Subject: Pillow block bearing for 30 mm shafts

Hello,

We build belt conveyors, fans and farm machines, and we need our own pillow block bearing: a foot-mounted unit that carries a turning shaft above a flat steel frame. We expect to use 50,000 a year.

The shafts are plain 30 mm bar, h6 to h9, with no shoulder, thread or keyway, and each turns one way only. The shaft centre must sit 42.9 ±0.15 mm above the frame. Two M12 bolts hold the unit down. Our existing frames have their holes anywhere from 110 to 125 mm apart, in line across the shaft. There is room for 175 mm across the shaft, 95 mm of height and 55 mm along the shaft. One person fits these units overhead, so please stay under 1.4 kg.

The usual load is 2 kN toward the frame at 1,500 rpm, with up to 400 N along the shaft, and we want 8,000 hours at that. Shocks at standstill reach 10 kN toward the frame. Belt pull can point upward or sideways, up to 4 kN. Our welded frames leave the supports up to 1.5 degrees out of line with the shaft.

The units work in dust, chaff and rain, from -15 to +80 °C. On hot-air fans the shaft runs up to 20 K warmer than the housing. Users must be able to add grease through a standard M6 nipple, which they fit themselves. Until then the hole must stay closed.

Fitters carry spanners, hex keys, a hammer and a punch, and nothing else.

The maker is a bearing works with its own iron foundry. Its moulding line allows one core per mould, set by hand.

Regards,
Purchasing, conveyor and fan division

**Design reasoning**

**What the loads ask of the bearing**

Running 8,000 hours at 1,500 rpm is 720 million turns. At 2 kN a ball bearing needs a dynamic rating of 2 × 720^(1/3) = 17.9 kN. The 400 N of thrust is a fifth of the radial load, small enough to leave that sum alone. The 10 kN shock sets the static rating.

Nine balls of 9.525 mm on a 46 mm pitch circle give 1.3 × 59.8 × 9^(2/3) × 9.525^1.8 = 19.4 kN dynamic, which I rate at 19.5. Static is 13.8 × 9 × 9.525² = 11.3 kN. The next common inch size down, 8.731 mm, falls to about 16.7 kN and 6,400 hours, and to less than 10 kN static. Nine balls side by side span 8 × 23.9 = 191 degrees of the circle from the first centre to the last, so they can be fed in with the inner ring pushed aside, and the rings need no filling notch.

**Frames that are 1.5 degrees out**

A ball bearing held rigidly tilts only within its own play. With groove radii of 4.95 mm and 0.032 mm of radial play, the inner ring can shift 0.11 mm each way along the shaft. That is 0.11/23, or about 0.3 degrees. So the whole insert has to swivel. I make the outside of the outer ring a 62 mm sphere, centred on the shaft axis, in a matching hollow seat.

The fixed centre height limits that sphere. At 62 mm there are 11.9 mm from seat to frame. At 72 mm there would be 6.9 mm, and a 1 mm grease groove and a 1.5 mm relief under the base would leave 4.4 mm of iron.

**Getting a ball into a closed housing**

A split housing is the obvious way in. Its cap screws would stand beside the seat: 31 mm of radius, 4 mm of wall and an M8 screw with its 13 mm head reach to about 46 mm from the axis. With foot bolts 110 mm apart, a ring spanner some 26 mm across needs the space from 42 mm outward. The two clash.

The housing is therefore one piece with two loading slots at shaft height, open to the front. They are 21 mm high for a ring 18 mm wide, and 64.6 mm across. The insert goes in edgewise and swings through 90 degrees. The slots stop 0.5 mm behind the ball plane, so the seat behind them stays whole apart from the grease groove and port.

The seat is 61.99 mm, 0.01 mm under the ring. Rings are graded and matched to seats so that the insert swivels at 5 to 20 N·m. Friction then holds its angle and keeps it from creeping round.

**Gripping a plain shaft with a hammer and a hex key**

A tapered sleeve and nut grips well, but it stretches the inner ring. On a 1:12 cone, 0.35 mm of extra travel stretches the bore by 0.029 mm and the raceway by about four fifths of that. This uses up the smallest play of 0.023 mm, and a fitter with a hammer won't feel it. Screws through the inner ring need threads in a hard ring and press at points.

I choose an eccentric collar. The inner ring ends in a cam 36.4 mm across and 0.8 mm off centre, and the collar has a recess equally far off centre. Lined up, they slip together. Turned about 52 degrees on a full-size shaft, or 57 on the thinnest h9 shaft, they wedge ring and collar against opposite sides of the shaft. The wedge rises at most 0.8 in 18.2, or 2.5 degrees, so friction holds it. An 8 degree back taper draws the collar against the ring. A blind hole takes the punch, and an M8 x 1 set screw bites the shaft and stops the collar turning back. The screw is 6 mm long and sits 1 mm below the surface; an 8 mm one would stand about 1 mm proud of the turning collar.

Knocked up to about 30 N·m, the wedge presses with 30,000/(0.16 × 18.2 + 0.12 × 15) = 6.4 kN. At a friction of 0.12 the ring alone then holds some 760 N along the shaft.

**Feet for a range of hole spacings**

The bolt slots are 22 x 14 mm at 117.5 mm centres, so M12 bolts fit from 107.5 to 127.5 mm apart. Each flank is hollowed between two ribs to make room for the 24 mm washer and a ring spanner. Two soles carry the unit, with a 69 mm relief between them, so a slight hump in the frame does not rock it.

At 65 N·m each bolt clamps with 65/(0.2 × 0.012) = 27 kN. Two of them hold 8 kN by friction at 0.15, against 4 kN of side pull along the slots.

**Keeping chaff out and letting grease through**

On each side an NBR lip runs on the ground land of the inner ring with 0.25 mm of grip. It leans outward, so surplus grease lifts it and escapes. It is bonded to a steel washer. A steel shield in front keeps stones off it and clamps the washer.

Grease enters an M6 port 45 degrees from the top, runs round a groove behind the ball plane and passes through two 1.5 mm holes in the outer ring. The holes lie level with the shaft, away from the downward load. At 1.5 degrees of tilt they shift 0.8 mm in a groove 3 mm wide. The plug that closes the port until a nipple goes in is an M6 x 6 hex head screw with a captive sealing washer. A moulded plug would cost less, but prising it out takes a screwdriver, which is not on the fitters' list. The screw comes out with a 10 mm spanner.

**Making 50,000 a year**

- **Housing:** grey iron in green sand, moulded base up. One core forms the bore, the loading slots and the sunk panels. The front and rear have about 2 degrees of draft or more, and the ends 3. The soles are milled, the seat turned, the port tapped and the outside painted.
- **Rings:** 100Cr6, forged, turned, hardened and ground. The grease holes are drilled while the steel is soft.
- **Cage halves, washers and shields:** pressed from DC01 strip, which asks for one thickness and radii at the bends.
- **Collar:** turned from quenched and tempered 42CrMo4 tube, which still cuts as sold, then zinc plated.
- **Lips:** moulded onto their washers.
- **Bought:** balls, cage rivets, the set screw and the plug with its washer.

**Order of assembly**

Lay the inner ring in the outer ring, push it aside, feed in the balls, centre the ring and space the balls. Rivet the cage halves together round them. Grease the insert, lay in the washers with their lips, then the shields, and roll the shield rims into the outer ring. Pass the insert into the housing, swing it square and check the swivel torque. Screw in the plug. Slip the collar loosely over the cam and start its set screw. It is packed like that and locked only on the shaft.

**Check against the brief**

- **Shaft, centre height, bolts:** met for shaft and bolts, not yet shown for the height. Bore 30.01 mm, axis at 42.9 mm, bolts 107.5 to 127.5 mm apart. The loosest h9 shaft and the largest play can move the axis 0.037 + 0.021 = 0.06 mm, so of the ±0.15 mm the housing drawing may give the seat only ±0.09 mm above the soles.
- **Room:** met. 158 mm across the shaft, 82 mm high, 46.8 mm along it.
- **Mass:** met. 1.22 kg, worked from the volumes.
- **Life:** met by calculation. (19.5/2)³ = 927 million turns, or 10,300 hours.
- **10 kN shock:** the balls meet it at 11.3 kN. I estimate 48 MPa in the housing at that load, against 200 MPa for the iron; to be tested.
- **4 kN up or sideways:** to be tested. Sideways is the weak direction: the stress peaks at the edge of the port, and the pull also loads the outer ring beside a grease hole. I estimate 146 MPa at 11.3 kN, so about 52 MPa at 4 kN.
- **400 N along the shaft:** the grip depends on how hard the fitter strikes; to be tested.
- **1.5 degrees:** met, with 2 degrees available.
- **Shaft 20 K warmer:** met for the radial play; missed along the shaft, where the way of locking described below still needs a trial. The heat takes 46 × 0.000012 × 20 = 0.011 mm. The smallest play is 0.023 mm, and the tight seat uses about 0.006 of it.
- **Dust, rain, -15 to +80 °C:** lips and plug to be tested. The rings are bare steel and can rust where they show; a rain test must settle before release whether they need a coating. In dirt or wet I expect monthly greasing.
- **Nipple:** met. The port is M6 x 1, with 7.5 mm from its spot face to the ring, and the plug closes it until then.
- **Hand tools:** met. A 26 mm ring spanner head fits between ribs 28 mm apart, a 4 mm hex key fits the set screw and a punch the 5 mm hole, and a 10 mm spanner takes out the plug.
- **One core:** met. It forms the bore, loading slots and panels; the pattern or machining forms the rest.

Some weak spots stay open. A reversing drive can loosen this lock. The collar turns in the open, so the machine must guard it, which the buyer has yet to confirm. The set screw is short, and its thread and socket need a tightening test. Nothing floats along the shaft: a 1 m shaft 20 K warmer than its frame grows 0.24 mm, more than the 0.15 mm that two units give from the middle of their play once heat and seat have cut the radial play to 0.015 mm. On such fans the second collar must be locked with both inner rings pushed toward each other as far as they go, which doubles the give to 0.30 mm; the smallest play of 0.023 mm leaves only 0.19 mm, so these fans need units picked for at least 0.03 mm of radial play, which gives 0.28 mm, and a sheet that shows this way of locking; neither is in the model yet. That leaves 0.04 mm for rings that shift while the collar is struck, so this way of locking needs a trial. Until it shows how far they shift, the need is missed. If they shift too far, or the units stand more than about 1.1 m apart, one unit must let its insert slide; I still have to ask the buyer how far apart the units stand. The slots do not take M14 bolts. A worn insert is replaced whole.

The model that follows has no part that takes up the shaft's growth.

design.py (build123d, millimetres) builds the pieces and their assembly, and ends with product, the parts list, where each made piece names the folder of its shop programs. Its other words: bodies: what moves as one, the first standing still; joins: how the copies of a body hold; joints: a tree, each at 0 in the pose drawn; holds_by: the pair that keeps a setting, or hand, or load; stops: copies that meet at the end of a range; couples: gears, screws, belts and cables; order: each copy with the way it comes from, and how far; show: about six seconds of the product at work; stands: false if it is held, hung or bolted down; mounted: what a wall, door or bench holds; set: formed after fitting; comes_out: pulls right out; hosted: borne by the machine named in part_of; planet: wheels on a carrier; part_of: the larger machine; carries: the load of its use; yearly: how many are made in a year; spec: the ratings, loads, sizes and flows of such a product; turn: leaves its place by turning; aside: pushed off its place meanwhile; fills: oil, gas, sand, potting or vacuum in a vessel, not drawn.

FILE: design.py
"""Two-bolt cast iron pillow block with a sealed, self-aligning ball insert and an eccentric locking collar."""
from math import cos, radians, sin, sqrt, tan

from build123d import *


# Housing
AXIS_H = 42.9  # series 206 centre height
LENGTH, HEIGHT, FOOT_H = 158, 82, 17
BASE_W, FOOT_W, HEAD_W = 40, 38.5, 25
CROWN_R, CAMBER_R, FLANK_ANGLE = HEIGHT - AXIS_H, 60, 21
DRAFT, END_DRAFT = 2, 3
EDGE_R, ROOT_R, RIM_R = 1.5, 3, 1
TOE_R, TOE_SINK = 9, 1
HOLLOW_X, HOLLOW_W, HOLLOW_R = 40, 28, 7  # an M12 washer lies flat over the whole slot
PANEL_R, PANEL_LEAN, PANEL_Z, PANEL_Y, PANEL_CORNER = 33, 4, 10.5, 10.5, 3
BOLT_PITCH, SLOT_L, SLOT_W = 117.5, 22, 14  # for M12 bolts with washers, 107.5 to 127.5 apart
SLOT_DRAFT, SLOT_R = 1, 0.5
RELIEF_L, RELIEF_H, RELIEF_DRAFT, RELIEF_R = 69, 1.5, 20, 2
SOLE_CHAMFER = 0.5  # breaks the edges that milling leaves round the soles and their slots
MARK_X, MARK_Y, MARK_D = 73, 14.5, 3  # dowel marks
SPHERE_D, MOUTH_D = 62, 61
SEAT_GRIP = 0.01  # the seat is this much under the ring; rings are graded and matched to the oiled seats, to swivel at 5 to 20 N m
SWIVEL, MISALIGNMENT = 27, 2  # until the collar nears the housing; in service, with the grease holes still in their groove
LOADING_W, LOADING_D, LOADING_END, LOADING_R = 21, 64.6, 0.5, 2
GROOVE_Y, GROOVE_W, GROOVE_D = 5.25, 3, 64  # grease groove, well behind the loading slots
PORT_D, PORT_PITCH, PORT_ANGLE, PORT_Y = 6, 1, 45, 3  # M6 for a grease nipple; its core hole opens into the groove
SPOT_D, SPOT_DEPTH, SOCKET_D, SOCKET_L = 13, 0.6, 6.5, 1.5  # spot face, and a plain mouth for the thread's run-out under the plug's head
PORT_L = CROWN_R - SPOT_DEPTH - SPHERE_D / 2

# Rings and balls; z runs from the ball plane toward the collar
BORE = 30.01  # series 206 bore, 30 +0.021/0, for a shaft h6 to h9
BALLS, BALL_D, PITCH_D = 9, 9.525, 46
RACE_R, RADIAL_PLAY = 4.95, 0.032  # clearance group 3, 0.023 to 0.041, set by the choice of ball grade
OUTER_W, INNER_W, SHOULDER_D, LAND_D = 18, 23.8, 52.4, 40.3
SEAT_D, SEAT_Z = 55, 6.85  # seal seat
UNDERCUT_D, UNDERCUT_ANGLE = 55.7, 40
OIL_D, OIL_Z = 1.5, -GROOVE_Y  # grease holes; they lie level with the shaft, away from a downward load
CAM_D, CAM_L, ECCENTRIC, BACK_TAPER = 36.4, 4.3, 0.8, 8
CHAMFER, BORE_CHAMFER = 0.4, 0.8
CAM_TIP = INNER_W - OUTER_W / 2
INNER_RACE = (PITCH_D - BALL_D) / 2 - RADIAL_PLAY / 4 + RACE_R  # radii of the grooves' centres
OUTER_RACE = (PITCH_D + BALL_D) / 2 + RADIAL_PLAY / 4 - RACE_R

# Cage
CAGE_BORE, CAGE_D, CAGE_T, CAGE_BEND, CAGE_PLAY = 41.2, 51.6, 0.6, 1.2, 0.12
RIVET_D, RIVET_HOLE = 1.5, 1.6

# Seals; z runs outward from the ball plane
SHEET_T, WASHER_D, WASHER_BORE = 0.4, 54.8, 45.2
SEAL_D, RUBBER_T = 49, 0.8  # the rubber is vulcanised to the washer's inner face and bore
LIP_ROOT_D, LIP_ANGLE, LIP_GRIP = 43, 35, 0.25  # it leans outward, clear of the shield, and grease lifts it at 0.4 bar
SHIELD_BORE, FACE_D, FACE_Z, TROUGH_D, STEP_R, CURL_R = 42.4, 50, 8.5, 52.6, 0.9, 0.75
TROUGH_Z = SEAT_Z + SHEET_T  # the shield clamps the washer on the floor of the seat

# Collar; z runs from the cam's tip to the front face
COLLAR_D, COLLAR_L, COLLAR_BORE, COLLAR_CHAMFER = 44, 12, 30.05, 0.8
RECESS_L, LOCK_ANGLE = 4, 50  # it wedges this far from where recess and cam line up
RECESS_D = CAM_D + 4 * ECCENTRIC * sin(radians(LOCK_ANGLE / 2))
SCREW_D, SCREW_PITCH, SCREW_L, SCREW_KEY, CUP_D = 8, 1, 6, 4, 5  # M8 x 1, cup point as ISO 4029; it sits 1 below the surface
SCREW_Z, SCREW_ANGLE = 6, 53
DRIFT_D, DRIFT_DEPTH, DRILL_POINT = 5, 3.5, 118  # blind hole for a drift

# Plug
HEAD_KEY, HEAD_H = 10, 4  # M6 x 6 hex head screw
GASKET_D, GASKET_T = 11, 1  # captive sealing washer under its head
STEM_L = 6 - GASKET_T  # below the spot face; it ends clear of the outer ring

AXIS = Location((0, 0, AXIS_H), (90, 0, 0))
PORT = Location((0, PORT_Y, AXIS_H), (0, PORT_ANGLE, 0)) * Pos(Z=CROWN_R - SPOT_DEPTH)


def sphere_r(z, d=SPHERE_D):
    """Radius of a sphere at z from the ball plane."""
    return sqrt(d**2 / 4 - z**2)


def seal_seat():
    """Corners of the seal seat from its floor to its mouth; the undercut's outer cone lies on the shield's curl."""
    a, seat, undercut = radians(UNDERCUT_ANGLE), SEAT_D / 2, UNDERCUT_D / 2
    top = TROUGH_Z + CURL_R + CURL_R * tan(a / 2)
    return [(SHOULDER_D / 2, SEAT_Z), (seat, SEAT_Z), (seat, TROUGH_Z), (undercut, TROUGH_Z + undercut - seat), (undercut, top), (seat, top + (undercut - seat) / tan(a))]


def roots(body, z, wide):
    """The edges where the flanks stand on a level face at height z, between the sides at wide."""
    return body.edges().filter_by(lambda e: abs(e.center().Z - z) < 0.01 and abs(e.center().X) < BOLT_PITCH / 2 and abs(e.center().Y) < wide - 1)


def housing_blank(stock=0):
    """The housing as cast, with stock under the base and in the seat."""
    wide = BASE_W / 2 + 4
    edge = CROWN_R - CAMBER_R + sqrt(CAMBER_R**2 - wide**2)
    with BuildPart() as blank:
        # Cambered crown that runs on into straight flanks
        with BuildSketch(Location((0, 0, AXIS_H), (0, -FLANK_ANGLE, 0))):
            with BuildLine():
                ThreePointArc((edge, -wide), (CROWN_R, 0), (edge, wide))
                Polyline((edge, wide), (0, wide), (0, -wide), (edge, -wide))
            make_face()
        revolve(axis=Axis((0, 0, AXIS_H), (0, -1, 0)), revolution_arc=180 - 2 * FLANK_ANGLE)
        for end in blank.faces().sort_by(Axis.Z)[:2]:
            extrude(end, amount=AXIS_H + FOOT_H)
        Box(CROWN_R, 2 * wide, AXIS_H, align=(Align.CENTER, Align.CENTER, Align.MIN))
        split(bisect_by=Plane.XY.offset(FOOT_H / 2))
        # The flanks flare into toes, just under the top of the feet
        Box(BOLT_PITCH + 2 * TOE_R, 2 * wide, FOOT_H - TOE_SINK, align=(Align.CENTER, Align.CENTER, Align.MIN))
        fillet(roots(blank, FOOT_H - TOE_SINK, wide), TOE_R)
        # A hollow in each flank leaves two ribs
        with BuildSketch(), GridLocations(2 * HOLLOW_X + BASE_W, 0, 2, 1):
            RectangleRounded(BASE_W, HOLLOW_W, HOLLOW_R)
        extrude(amount=HEIGHT, taper=-DRAFT, mode=Mode.SUBTRACT)
        fillet(blank.edges(Select.NEW).filter_by(lambda e: e.center().Z > FOOT_H - 2 * TOE_SINK), EDGE_R)
        # Feet
        with BuildSketch(Plane.XZ), Locations((0, -stock)):
            Trapezoid(LENGTH + 2 * stock * tan(radians(END_DRAFT)), FOOT_H + stock, 90 - END_DRAFT, align=(Align.CENTER, Align.MIN))
        extrude(amount=wide, both=True)
        fillet(roots(blank, FOOT_H, wide), ROOT_R)
        # Front and rear narrow from the base to the crown
        with BuildSketch(Plane.YZ):
            with BuildLine():
                side = ThreePointArc((BASE_W / 2 + stock * tan(radians(DRAFT)), -stock), (FOOT_W / 2, FOOT_H), (HEAD_W / 2, HEIGHT))
                Polyline(side @ 1, (HEAD_W / 2, HEIGHT + 1), (0, HEIGHT + 1))
                Line((0, -stock), side @ 0)
                mirror(about=Plane.YZ)
            make_face()
        extrude(amount=LENGTH, both=True, mode=Mode.INTERSECT)
        outline = blank.faces().sort_by(SortBy.AREA)[-2:].edges() + blank.edges().filter_by(Axis.Y).filter_by(lambda e: abs(e.center().X) > MARK_X)
        fillet(outline.filter_by(lambda e: e.center().Z > 1), EDGE_R)
        # A sunk panel round the seat; the rear one repeats the front
        for way in (1, -1):
            with BuildSketch(Plane.XZ.offset(way * PANEL_Y)):
                add(panel())
            extrude(amount=way * BASE_W, mode=Mode.SUBTRACT)
            floor = blank.edges(Select.LAST).filter_by(lambda e: abs(abs(e.center().Y) - PANEL_Y) < 0.01)
            fillet(blank.edges(Select.NEW), RIM_R)
            fillet(floor, EDGE_R)
        # Cored bore, and the loading slots that open to the front
        with Locations(AXIS):
            Cylinder(sphere_r(OUTER_W / 2) - max(stock, 1), BASE_W, mode=Mode.SUBTRACT)
        with BuildPart(mode=Mode.SUBTRACT) as slots:
            with BuildSketch(Plane.XZ.offset(-LOADING_END)) as mouth, Locations((0, AXIS_H)):
                Circle(LOADING_D / 2)
                Rectangle(LENGTH, LOADING_W, mode=Mode.INTERSECT)
                fillet(mouth.vertices().filter_by(lambda v: abs(v.Y - AXIS_H) > 1), LOADING_R)
            extrude(amount=BASE_W)
            fillet(slots.faces().sort_by(Axis.Y)[-1].edges(), EDGE_R)
        # Relief under the middle
        with BuildSketch(Plane.XZ) as relief, Locations((0, RELIEF_H)):
            Trapezoid(RELIEF_L + 2 * stock * tan(radians(RELIEF_DRAFT)), RELIEF_H + stock, 90 - RELIEF_DRAFT, align=(Align.CENTER, Align.MAX))
            fillet(relief.vertices().group_by(Axis.Y)[-1], RELIEF_R)
        extrude(amount=BASE_W, both=True, mode=Mode.SUBTRACT)
        # Bolt slots and dowel marks
        with BuildSketch(Plane.XY.offset(-stock)), GridLocations(BOLT_PITCH, 0, 2, 1):
            SlotOverall(SLOT_L, SLOT_W)
        extrude(amount=FOOT_H + ROOT_R, taper=-SLOT_DRAFT, mode=Mode.SUBTRACT)
        fillet(blank.edges(Select.LAST).group_by(Axis.Z)[-1], SLOT_R)
        with Locations((MARK_X, -MARK_Y, FOOT_H), (-MARK_X, MARK_Y, FOOT_H)):
            Cone(0, MARK_D / 2, MARK_D / 3, align=(Align.CENTER, Align.CENTER, Align.MAX), mode=Mode.SUBTRACT)
    return blank.part


def panel():
    """Outline of the sunk panel: an arch on a trapezoid."""
    with BuildSketch() as outline:
        with BuildLine():
            arch = CenterArc((0, AXIS_H), PANEL_R, PANEL_LEAN, 180 - 2 * PANEL_LEAN)
            foot = PANEL_R / cos(radians(PANEL_LEAN)) + (AXIS_H - PANEL_Z) * tan(radians(PANEL_LEAN))
            Polyline(arch @ 1, (-foot, PANEL_Z), (foot, PANEL_Z), arch @ 0)
        make_face()
        fillet(outline.vertices().group_by(Axis.Y)[0], PANEL_CORNER)
    return outline.sketch


def make_housing():
    half, d = OUTER_W / 2, SPHERE_D - SEAT_GRIP
    with BuildPart() as housing:
        add(housing_blank())
        # Broken edges under the feet; those along the relief are blunt as cast
        chamfer(housing.edges().group_by(Axis.Z)[0].filter_by(lambda e: abs(e.center().X) > RELIEF_L / 2 + RELIEF_R), SOLE_CHAMFER)
        # Spherical seat with its mouths and grease groove
        with BuildSketch(Plane.XY.offset(AXIS_H)):
            with BuildLine():
                seat = ThreePointArc((sphere_r(half, d), -half), (d / 2, 0), (sphere_r(half, d), half))
                Polyline(seat @ 1, (MOUTH_D / 2, PANEL_Y), (0, PANEL_Y), (0, -PANEL_Y), (MOUTH_D / 2, -PANEL_Y), seat @ 0)
            make_face()
            with Locations((0, GROOVE_Y)):
                Rectangle(GROOVE_D / 2, GROOVE_W, align=(Align.MIN, Align.CENTER))
        revolve(axis=Axis((0, 0, AXIS_H), (0, 1, 0)), mode=Mode.SUBTRACT)
        # Grease port
        with Locations(PORT):
            Cylinder(SPOT_D / 2, SPOT_D, align=(Align.CENTER, Align.CENTER, Align.MIN), mode=Mode.SUBTRACT)
            CounterBoreHole(PORT_D / 2, SOCKET_D / 2, SOCKET_L, depth=CROWN_R / 3)
    return housing.part


def make_outer_ring():
    half = OUTER_W / 2
    corner = (sphere_r(half - CHAMFER), half - CHAMFER)
    with BuildPart() as ring:
        with BuildSketch(Plane.XZ):
            with BuildLine():
                Polyline((SHOULDER_D / 2, 0), *seal_seat(), (SEAT_D / 2, half), (corner[0] - CHAMFER, half), corner)
                mirror(about=Plane.XZ)
                ThreePointArc(corner, (SPHERE_D / 2, 0), (corner[0], -corner[1]))
            make_face()
            with Locations((OUTER_RACE, 0)):
                Circle(RACE_R, mode=Mode.SUBTRACT)
        revolve(axis=Axis.Z)
        with Locations((0, 0, OIL_Z)):
            Cylinder(OIL_D / 2, SPHERE_D, rotation=(0, 90, 0), mode=Mode.SUBTRACT)
    return ring.part


def make_inner_ring():
    root = CAM_D - 2 * CAM_L * tan(radians(BACK_TAPER))
    with BuildPart() as ring:
        with Locations((0, 0, -OUTER_W / 2)):
            Cylinder(LAND_D / 2, INNER_W - CAM_L, align=(Align.CENTER, Align.CENTER, Align.MIN))
        chamfer(ring.edges().filter_by(GeomType.CIRCLE), CHAMFER)
        Torus(INNER_RACE, RACE_R, mode=Mode.SUBTRACT)
        # Cam, widest at its tip
        with Locations((ECCENTRIC, 0, CAM_TIP)):
            Cone(root / 2, CAM_D / 2, CAM_L, align=(Align.CENTER, Align.CENTER, Align.MAX))
        fillet(ring.edges(Select.LAST).filter_by(GeomType.CIRCLE).sort_by(SortBy.RADIUS)[0], CHAMFER)
        chamfer(ring.edges().group_by(Axis.Z)[-1], CHAMFER)
        Hole(BORE / 2)
        chamfer(ring.edges(Select.LAST).filter_by(GeomType.CIRCLE), BORE_CHAMFER)
    return ring.part


def cage_sheet(inner, outer):
    """A ring of strip with a spherical pocket for each ball."""
    r = BALL_D / 2 + CAGE_PLAY
    with BuildPart() as sheet:
        Cylinder(outer + BALL_D, CAGE_T, align=(Align.CENTER, Align.CENTER, Align.MIN))
        with PolarLocations(PITCH_D / 2, BALLS):
            Sphere(r + CAGE_T)
        split(bisect_by=Plane.XY)
        fillet(sheet.faces().filter_by(Plane.XY).sort_by(Axis.Z)[-1].inner_wires().edges(), CAGE_BEND)
        with PolarLocations(PITCH_D / 2, BALLS):
            Sphere(r, mode=Mode.SUBTRACT)
        fillet(sheet.faces().filter_by(Plane.XY).sort_by(Axis.Z)[0].inner_wires().edges(), CAGE_BEND + CAGE_T)
        Cylinder(outer, 2 * BALL_D, mode=Mode.INTERSECT)
        Hole(inner)
    return sheet.part


def make_cage_half():
    with BuildPart() as cage:
        add(cage_sheet(CAGE_BORE / 2, CAGE_D / 2))
        with PolarLocations(PITCH_D / 2, BALLS, 180 / BALLS):
            Hole(RIVET_HOLE / 2)
    return cage.part


def make_backing_washer():
    with BuildPart() as washer:
        with BuildSketch():
            Circle(WASHER_D / 2)
            Circle(WASHER_BORE / 2, mode=Mode.SUBTRACT)
        extrude(amount=SHEET_T)
    return washer.part


def lip_section():
    """Corners of the lip seal's section, from the washer's inner face: its outer side from the tip to the rim, then its inner side back to the sealing edge."""
    a, edge, root, bore = radians(LIP_ANGLE), LAND_D / 2 - LIP_GRIP, LIP_ROOT_D / 2, WASHER_BORE / 2
    rise, heel = (root - edge) * tan(a) - RUBBER_T, root + RUBBER_T * tan(a / 2)
    return [(edge + RUBBER_T * sin(a), rise + RUBBER_T * cos(a)), (heel, 0), ((heel + bore) / 2, SHEET_T), (bore, SHEET_T), (bore, 0), (SEAL_D / 2, 0),
            (SEAL_D / 2 - RUBBER_T / 4, -RUBBER_T), (root, -RUBBER_T), (edge, rise)]


def make_lip_seal():
    with BuildPart() as seal:
        with BuildSketch(Plane.XZ):
            Polygon(*lip_section(), align=None)
        revolve(axis=Axis.Z)
    return seal.part


def make_shield():
    """Its rim is rolled into the undercut of the outer ring after fitting."""
    mid, curl = SHEET_T / 2, CURL_R - SHEET_T / 2
    rim = (UNDERCUT_D / 2 - CURL_R, TROUGH_Z + mid)
    with BuildPart() as shield:
        with BuildSketch(Plane.XZ):
            with BuildLine():
                FilletPolyline((SHIELD_BORE / 2, FACE_Z + mid), (FACE_D / 2, FACE_Z + mid), (TROUGH_D / 2, TROUGH_Z + mid), rim, radius=STEP_R)
                JernArc(rim, (1, 0), curl, 180)
            trace(line_width=SHEET_T)
        revolve(axis=Axis.Z)
    return shield.part


def make_collar():
    mouth = RECESS_D - 2 * RECESS_L * tan(radians(BACK_TAPER))
    with BuildPart() as collar:
        with BuildSketch(Plane.XY.offset(-RECESS_L)):
            Circle(COLLAR_D / 2)
        extrude(amount=RECESS_L + COLLAR_L)
        chamfer(collar.edges().sort_by(Axis.Z)[-1], COLLAR_CHAMFER)
        chamfer(collar.edges().sort_by(Axis.Z)[0], CHAMFER)
        # Undercut recess, off centre toward the screw
        with Locations((ECCENTRIC, 0)):
            Cone(mouth / 2, RECESS_D / 2, RECESS_L, align=(Align.CENTER, Align.CENTER, Align.MAX), mode=Mode.SUBTRACT)
        fillet(collar.edges(Select.LAST).sort_by(Axis.Z)[-1], CHAMFER)
        Hole(COLLAR_BORE / 2)
        chamfer(collar.edges(Select.LAST).filter_by(GeomType.CIRCLE), CHAMFER)
        # Thread for the set screw, blind hole for the drift
        with Locations(Location((COLLAR_D / 2, 0, SCREW_Z), (0, 90, 0))):
            Hole(SCREW_D / 2, depth=COLLAR_D / 4)
        with BuildSketch(Plane.XY.offset(SCREW_Z)):
            floor = COLLAR_D / 2 - DRIFT_DEPTH
            Polygon((0, -COLLAR_D / 2), (DRIFT_D / 2, -COLLAR_D / 2), (DRIFT_D / 2, -floor), (0, DRIFT_D / 2 / tan(radians(DRILL_POINT / 2)) - floor), align=None)
        revolve(axis=Axis((0, 0, SCREW_Z), (0, 1, 0)), mode=Mode.SUBTRACT)
    return collar.part


def make_plug():
    """A hex head screw with its sealing washer, which lies on the spot face."""
    with BuildPart() as plug:
        with BuildSketch(Plane.XY.offset(GASKET_T)):
            RegularPolygon(HEAD_KEY / 2, 6, major_radius=False)
        extrude(amount=HEAD_H)
        chamfer(plug.faces().sort_by(Axis.Z)[-1].edges(), CHAMFER)
        Cylinder(GASKET_D / 2, GASKET_T, align=(Align.CENTER, Align.CENTER, Align.MIN))
        Cylinder(PORT_D / 2, STEM_L, align=(Align.CENTER, Align.CENTER, Align.MAX))
        chamfer(plug.edges().sort_by(Axis.Z)[0], 0.75 * PORT_PITCH)
    return plug.part


def make_ball():
    with BuildPart() as ball:
        Sphere(BALL_D / 2)
    return ball.part


def make_rivet():
    with BuildPart() as rivet:
        with BuildSketch(Plane.XZ):
            with BuildLine():
                head, high = 0.875 * RIVET_D, 0.6 * RIVET_D
                Polyline((RIVET_D / 2, -CAGE_T), (RIVET_D / 2, 0), (head, 0))
                TangentArc((0, high), (head, 0), tangent=(1, 0))
                Line((0, high), (0, -CAGE_T))
                mirror(about=Plane.XZ.offset(CAGE_T))
            make_face()
        revolve(axis=Axis.Z)
    return rivet.part


def make_set_screw():
    with BuildPart() as screw:
        Cylinder(SCREW_D / 2, SCREW_L, align=(Align.CENTER, Align.CENTER, Align.MAX))
        chamfer(screw.edges().sort_by(Axis.Z)[-1], 0.75 * SCREW_PITCH)
        chamfer(screw.edges().sort_by(Axis.Z)[0], 1.25 * SCREW_PITCH)
        with BuildSketch():
            RegularPolygon(SCREW_KEY / 2, 6, major_radius=False)
        extrude(amount=-0.75 * SCREW_KEY, mode=Mode.SUBTRACT)
        with Locations((0, 0, -SCREW_L)):
            Cone(CUP_D / 2, 0, CUP_D / 2 / tan(radians(DRILL_POINT / 2)), align=(Align.CENTER, Align.CENTER, Align.MIN), mode=Mode.SUBTRACT)
    return screw.part


COLLAR = AXIS * Location((0, 0, CAM_TIP), (0, 0, SCREW_ANGLE))
SCREW = COLLAR * Location((COLLAR_BORE / 2 + SCREW_L, 0, SCREW_Z), (0, 90, 0))
SIDES = [AXIS, AXIS * Rot(Y=180)]
BALL_PLACES = [AXIS * place for place in PolarLocations(PITCH_D / 2, BALLS, 90)]

if __name__ == "__main__":
    ball, cage_half, rivet = make_ball(), make_cage_half(), make_rivet()
    washer, lip_seal, shield = make_backing_washer(), make_lip_seal(), make_shield()
    assembly = Compound(children=[
        make_housing(),  # Housing-1
        PORT * make_plug(),  # Plug-1
        AXIS * make_outer_ring(),  # Outer ring-1
        AXIS * Rot(Z=SCREW_ANGLE + LOCK_ANGLE) * make_inner_ring(),  # Inner ring-1
        *[place * ball for place in BALL_PLACES],  # Ball
        *[side * Rot(Z=90) * cage_half for side in SIDES],  # Cage half
        *[AXIS * place * Pos(Z=CAGE_T) * rivet for place in PolarLocations(PITCH_D / 2, BALLS, 90 + 180 / BALLS)],  # Rivet
        *[side * Pos(Z=SEAT_Z) * washer for side in SIDES],  # Backing washer
        *[side * Pos(Z=SEAT_Z) * lip_seal for side in SIDES],  # Lip seal
        *[side * shield for side in SIDES],  # Shield
        COLLAR * make_collar(),  # Collar-1
        SCREW * make_set_screw(),  # Set screw-1
    ])


def copies(name, count=2):
    return [f"{name}-{k + 1}" for k in range(count)]


def in_port(depth):
    return list((PORT * Pos(Z=-depth)).position)


CENTRE, FRONT, REAR = [0, 0, AXIS_H], [0, -1, 0], [0, 1, 0]
SEALS = [(1, FRONT), (2, REAR)]
SCREW_WAY = [cos(radians(SCREW_ANGLE)), 0, sin(radians(SCREW_ANGLE))]
PORT_WAY = [sin(radians(PORT_ANGLE)), 0, cos(radians(PORT_ANGLE))]
STATIC_RATING, DYNAMIC_RATING = 11300, 19500  # newtons
CAGE_RATIO = (1 - BALL_D / PITCH_D) / 2
BALL_RATIO = -CAGE_RATIO * (PITCH_D + BALL_D) / BALL_D

product = {
    "name": "Cast iron pillow block bearing, 30 mm bore, with eccentric locking collar",
    "yearly": 50000,
    "pieces": {
        "Housing": {"folder": "housing", "material": "cast iron", "finish": "#47494b paint",  # EN-GJL-200
                    "threads": [{"male": False, "d": PORT_D, "pitch": PORT_PITCH, "from": in_port(SOCKET_L), "to": in_port(PORT_L)}]},
        "Outer ring": {"folder": "outer_ring", "material": "bearing steel 100Cr6", "finish": "steel"},
        "Inner ring": {"folder": "inner_ring", "material": "bearing steel 100Cr6", "finish": "steel"},
        "Cage half": {"folder": "cage_half", "material": "steel DC01", "finish": "steel"},
        "Backing washer": {"folder": "backing_washer", "material": "steel DC01", "finish": "blackened steel"},
        "Lip seal": {"folder": "lip_seal", "material": "rubber NBR", "finish": "black rubber"},
        "Shield": {"folder": "shield", "material": "steel DC01", "finish": "zinc steel", "set": True},
        "Collar": {"folder": "collar", "material": "alloy steel 42CrMo4", "finish": "zinc steel",  # as sold, 30 HRC: mild steel would yield beside the screw
                   "threads": [{"male": False, "d": SCREW_D, "pitch": SCREW_PITCH, "from": [COLLAR_D / 2, 0, SCREW_Z], "to": [COLLAR_BORE / 2, 0, SCREW_Z]}]},
        "Plug": {"bought": "hex head screw M6 x 6 with captive sealing washer", "material": "steel", "finish": "zinc steel", "grams": 4,
                 "threads": [{"male": True, "d": PORT_D, "pitch": PORT_PITCH, "from": [0, 0, 0], "to": [0, 0, -STEM_L]}]},
        "Ball": {"bought": f"BALL {BALL_D}"},
        "Rivet": {"bought": f"RIVET {RIVET_D}x{2 * CAGE_T}"},  # as set, named by its grip; it comes 3 long with one head, and the second is upset in place
        "Set screw": {"bought": "hardened cup point set screw M8 x 1 x 6", "material": "steel", "finish": "steel", "grams": 1.6,
                      "threads": [{"male": True, "d": SCREW_D, "pitch": SCREW_PITCH, "from": [0, 0, 0], "to": [0, 0, -SCREW_L]}]},
    },
    "bodies": {
        "housing": ["Housing-1"],
        "plug": ["Plug-1"],
        "insert": ["Outer ring-1", *copies("Backing washer"), *copies("Lip seal"), *copies("Shield")],
        "inner ring": ["Inner ring-1"],
        "cage": [*copies("Cage half"), *copies("Rivet", BALLS)],
        **{ball.lower(): [ball] for ball in copies("Ball", BALLS)},
        "collar": ["Collar-1"],
        "screw": ["Set screw-1"],
    },
    "joins": [
        *[[shield, "Outer ring-1", "crimp"] for shield in copies("Shield")],
        *[[seal, washer, "overmould"] for seal, washer in zip(copies("Lip seal"), copies("Backing washer"))],
        *[[rivet, "Cage half-1", "stake"] for rivet in copies("Rivet", BALLS)],
    ],
    "joints": [
        {"name": "align", "type": "ball", "on": "housing", "moves": "insert", "at": CENTRE, "axis": FRONT, "range": [-SWIVEL, SWIVEL],
         "holds_by": ["Outer ring-1", "Housing-1"]},  # friction in the matched seat holds it, against creeping round too
        {"name": "spin", "type": "hinge", "on": "insert", "moves": "inner ring", "at": CENTRE, "axis": FRONT},
        {"name": "orbit", "type": "hinge", "on": "insert", "moves": "cage", "at": CENTRE, "axis": FRONT},
        *[{"name": f"roll {k + 1}", "type": "hinge", "on": "cage", "moves": f"ball-{k + 1}", "at": list(place.position), "axis": FRONT} for k, place in enumerate(BALL_PLACES)],
        {"name": "lock", "type": "hinge", "on": "inner ring", "moves": "collar", "at": list(COLLAR.position), "axis": FRONT, "range": [0, 2 * LOCK_ANGLE],
         "hosted": True, "holds_by": ["Collar-1", "Inner ring-1"]},
        {"name": "set screw", "type": "screw", "on": "collar", "moves": "screw", "at": list(SCREW.position), "axis": SCREW_WAY, "pitch": SCREW_PITCH,
         "range": [-90, 360 * (SCREW_L + 1) / SCREW_PITCH], "comes_out": True},  # a quarter turn in, it has bitten the host's shaft, which stops it
        {"name": "plug", "type": "screw", "on": "housing", "moves": "plug", "at": in_port(0), "axis": PORT_WAY, "pitch": PORT_PITCH,
         "range": [0, 360 * STEM_L / PORT_PITCH], "comes_out": True},  # it makes way for a grease nipple
    ],
    "stops": [{"joint": "lock", "at": at, "between": ["Collar-1", "Inner ring-1"]} for at in (0, 2 * LOCK_ANGLE)],
    "couples": [
        {"follows": "orbit", "drive": "spin", "ratio": CAGE_RATIO, "between": ["Ball-1", "Outer ring-1"], "friction": True, "planet": True},
        *[{"follows": f"roll {k + 1}", "drive": "spin", "ratio": BALL_RATIO, "between": [ball, "Inner ring-1"], "friction": True, "planet": True} for k, ball in enumerate(copies("Ball", BALLS))],
    ],
    "order": [
        *[{"group": f"seal {k}", "steps": [{"put": [f"Backing washer-{k}"]}, {"put": [f"Lip seal-{k}"], "from": [-v for v in way], "travel": 10}]} for k, way in SEALS],
        {"group": "insert", "steps": [
            {"put": ["Outer ring-1"]},
            {"put": ["Inner ring-1"], "from": FRONT, "travel": 30},
            # All balls go into the crescent first; only then is the inner ring centred and are they spaced
            *[{"put": [f"Ball-{k % BALLS + 1}"], "turn": {"at": CENTRE, "axis": FRONT, "angle": -k * 360 / BALLS},
               "aside": {"Inner ring-1": [0, 0, -4]}, "path": [[0, 0, -1.7], [0, 20, 0]]} for k in sorted(range(-(BALLS // 2), BALLS // 2 + 1), key=abs, reverse=True)],
            {"put": ["Cage half-1"], "from": FRONT, "travel": 25},
            {"put": ["Cage half-2"], "from": REAR, "travel": 25},
            {"put": copies("Rivet", BALLS), "from": REAR, "travel": 20},
            *[{"put": [name], "from": way, "travel": 20} for k, way in SEALS for name in (f"@seal {k}", f"Shield-{k}")],
        ]},
        {"put": ["Housing-1"]},
        {"put": ["@insert"], "turn": {"at": CENTRE, "axis": [1, 0, 0], "angle": -90}, "from": FRONT, "travel": 60},
        {"put": ["Plug-1"], "from": PORT_WAY, "travel": 15},
        # The collar is packed loose; it is wedged and its screw tightened only on the shaft
        {"put": ["Collar-1"], "turn": {"at": CENTRE, "axis": FRONT, "angle": LOCK_ANGLE}, "from": FRONT, "travel": 20},
        {"put": ["Set screw-1"], "from": SCREW_WAY, "travel": 12},
    ],
    "show": [
        {"move": {"set screw": 720}, "seconds": 0.6},
        {"move": {"lock": LOCK_ANGLE}, "seconds": 0.6},
        {"move": {"lock": 0}, "seconds": 0.6},
        {"move": {"set screw": 0}, "seconds": 0.6},
        {"move": {"align.tilt": MISALIGNMENT, "align.lean": -MISALIGNMENT}, "seconds": 0.5},
        {"move": {"align.tilt": 0, "align.lean": 0}, "seconds": 0.5},
        {"move": {"spin": 1080}, "seconds": 3.5, "steady": True},
    ],
    "carries": [{"on": ["Inner ring-1"], "newtons": STATIC_RATING}],
    "fills": [{"in": "Outer ring-1", "of": "lithium grease", "litres": 0.003}],
    "stands": False,
    "mounted": ["Housing-1"],
    "part_of": "conveyor or fan shaft line",
    "spec": {
        "size": [LENGTH, BASE_W / 2 + CAM_TIP + COLLAR_L, HEIGHT],
        "grams": 1220,
        "mates": [["Housing-1", "UCP 206"], ["Housing-1", f"two M12 bolts, {BOLT_PITCH} apart"], ["Housing-1", f"M{PORT_D}"]],
        "loads": [{"on": "Inner ring-1", "newtons": DYNAMIC_RATING / 5, "way": REAR, "at": CENTRE},
                  *[{"on": "Inner ring-1", "newtons": STATIC_RATING, "way": way, "at": CENTRE} for way in ([0, 0, 1], [1, 0, 0])]],
        "work": [{"drive": "spin", "by": "motor", "out": "orbit", "travel": 360 * CAGE_RATIO}],
        "flows": [{"of": "grease", "bar": 1, "in": in_port(STEM_L + 0.5), "out": [1 - SHOULDER_D / 2, -OIL_Z, AXIS_H], "bore": OIL_D}],
    },
}
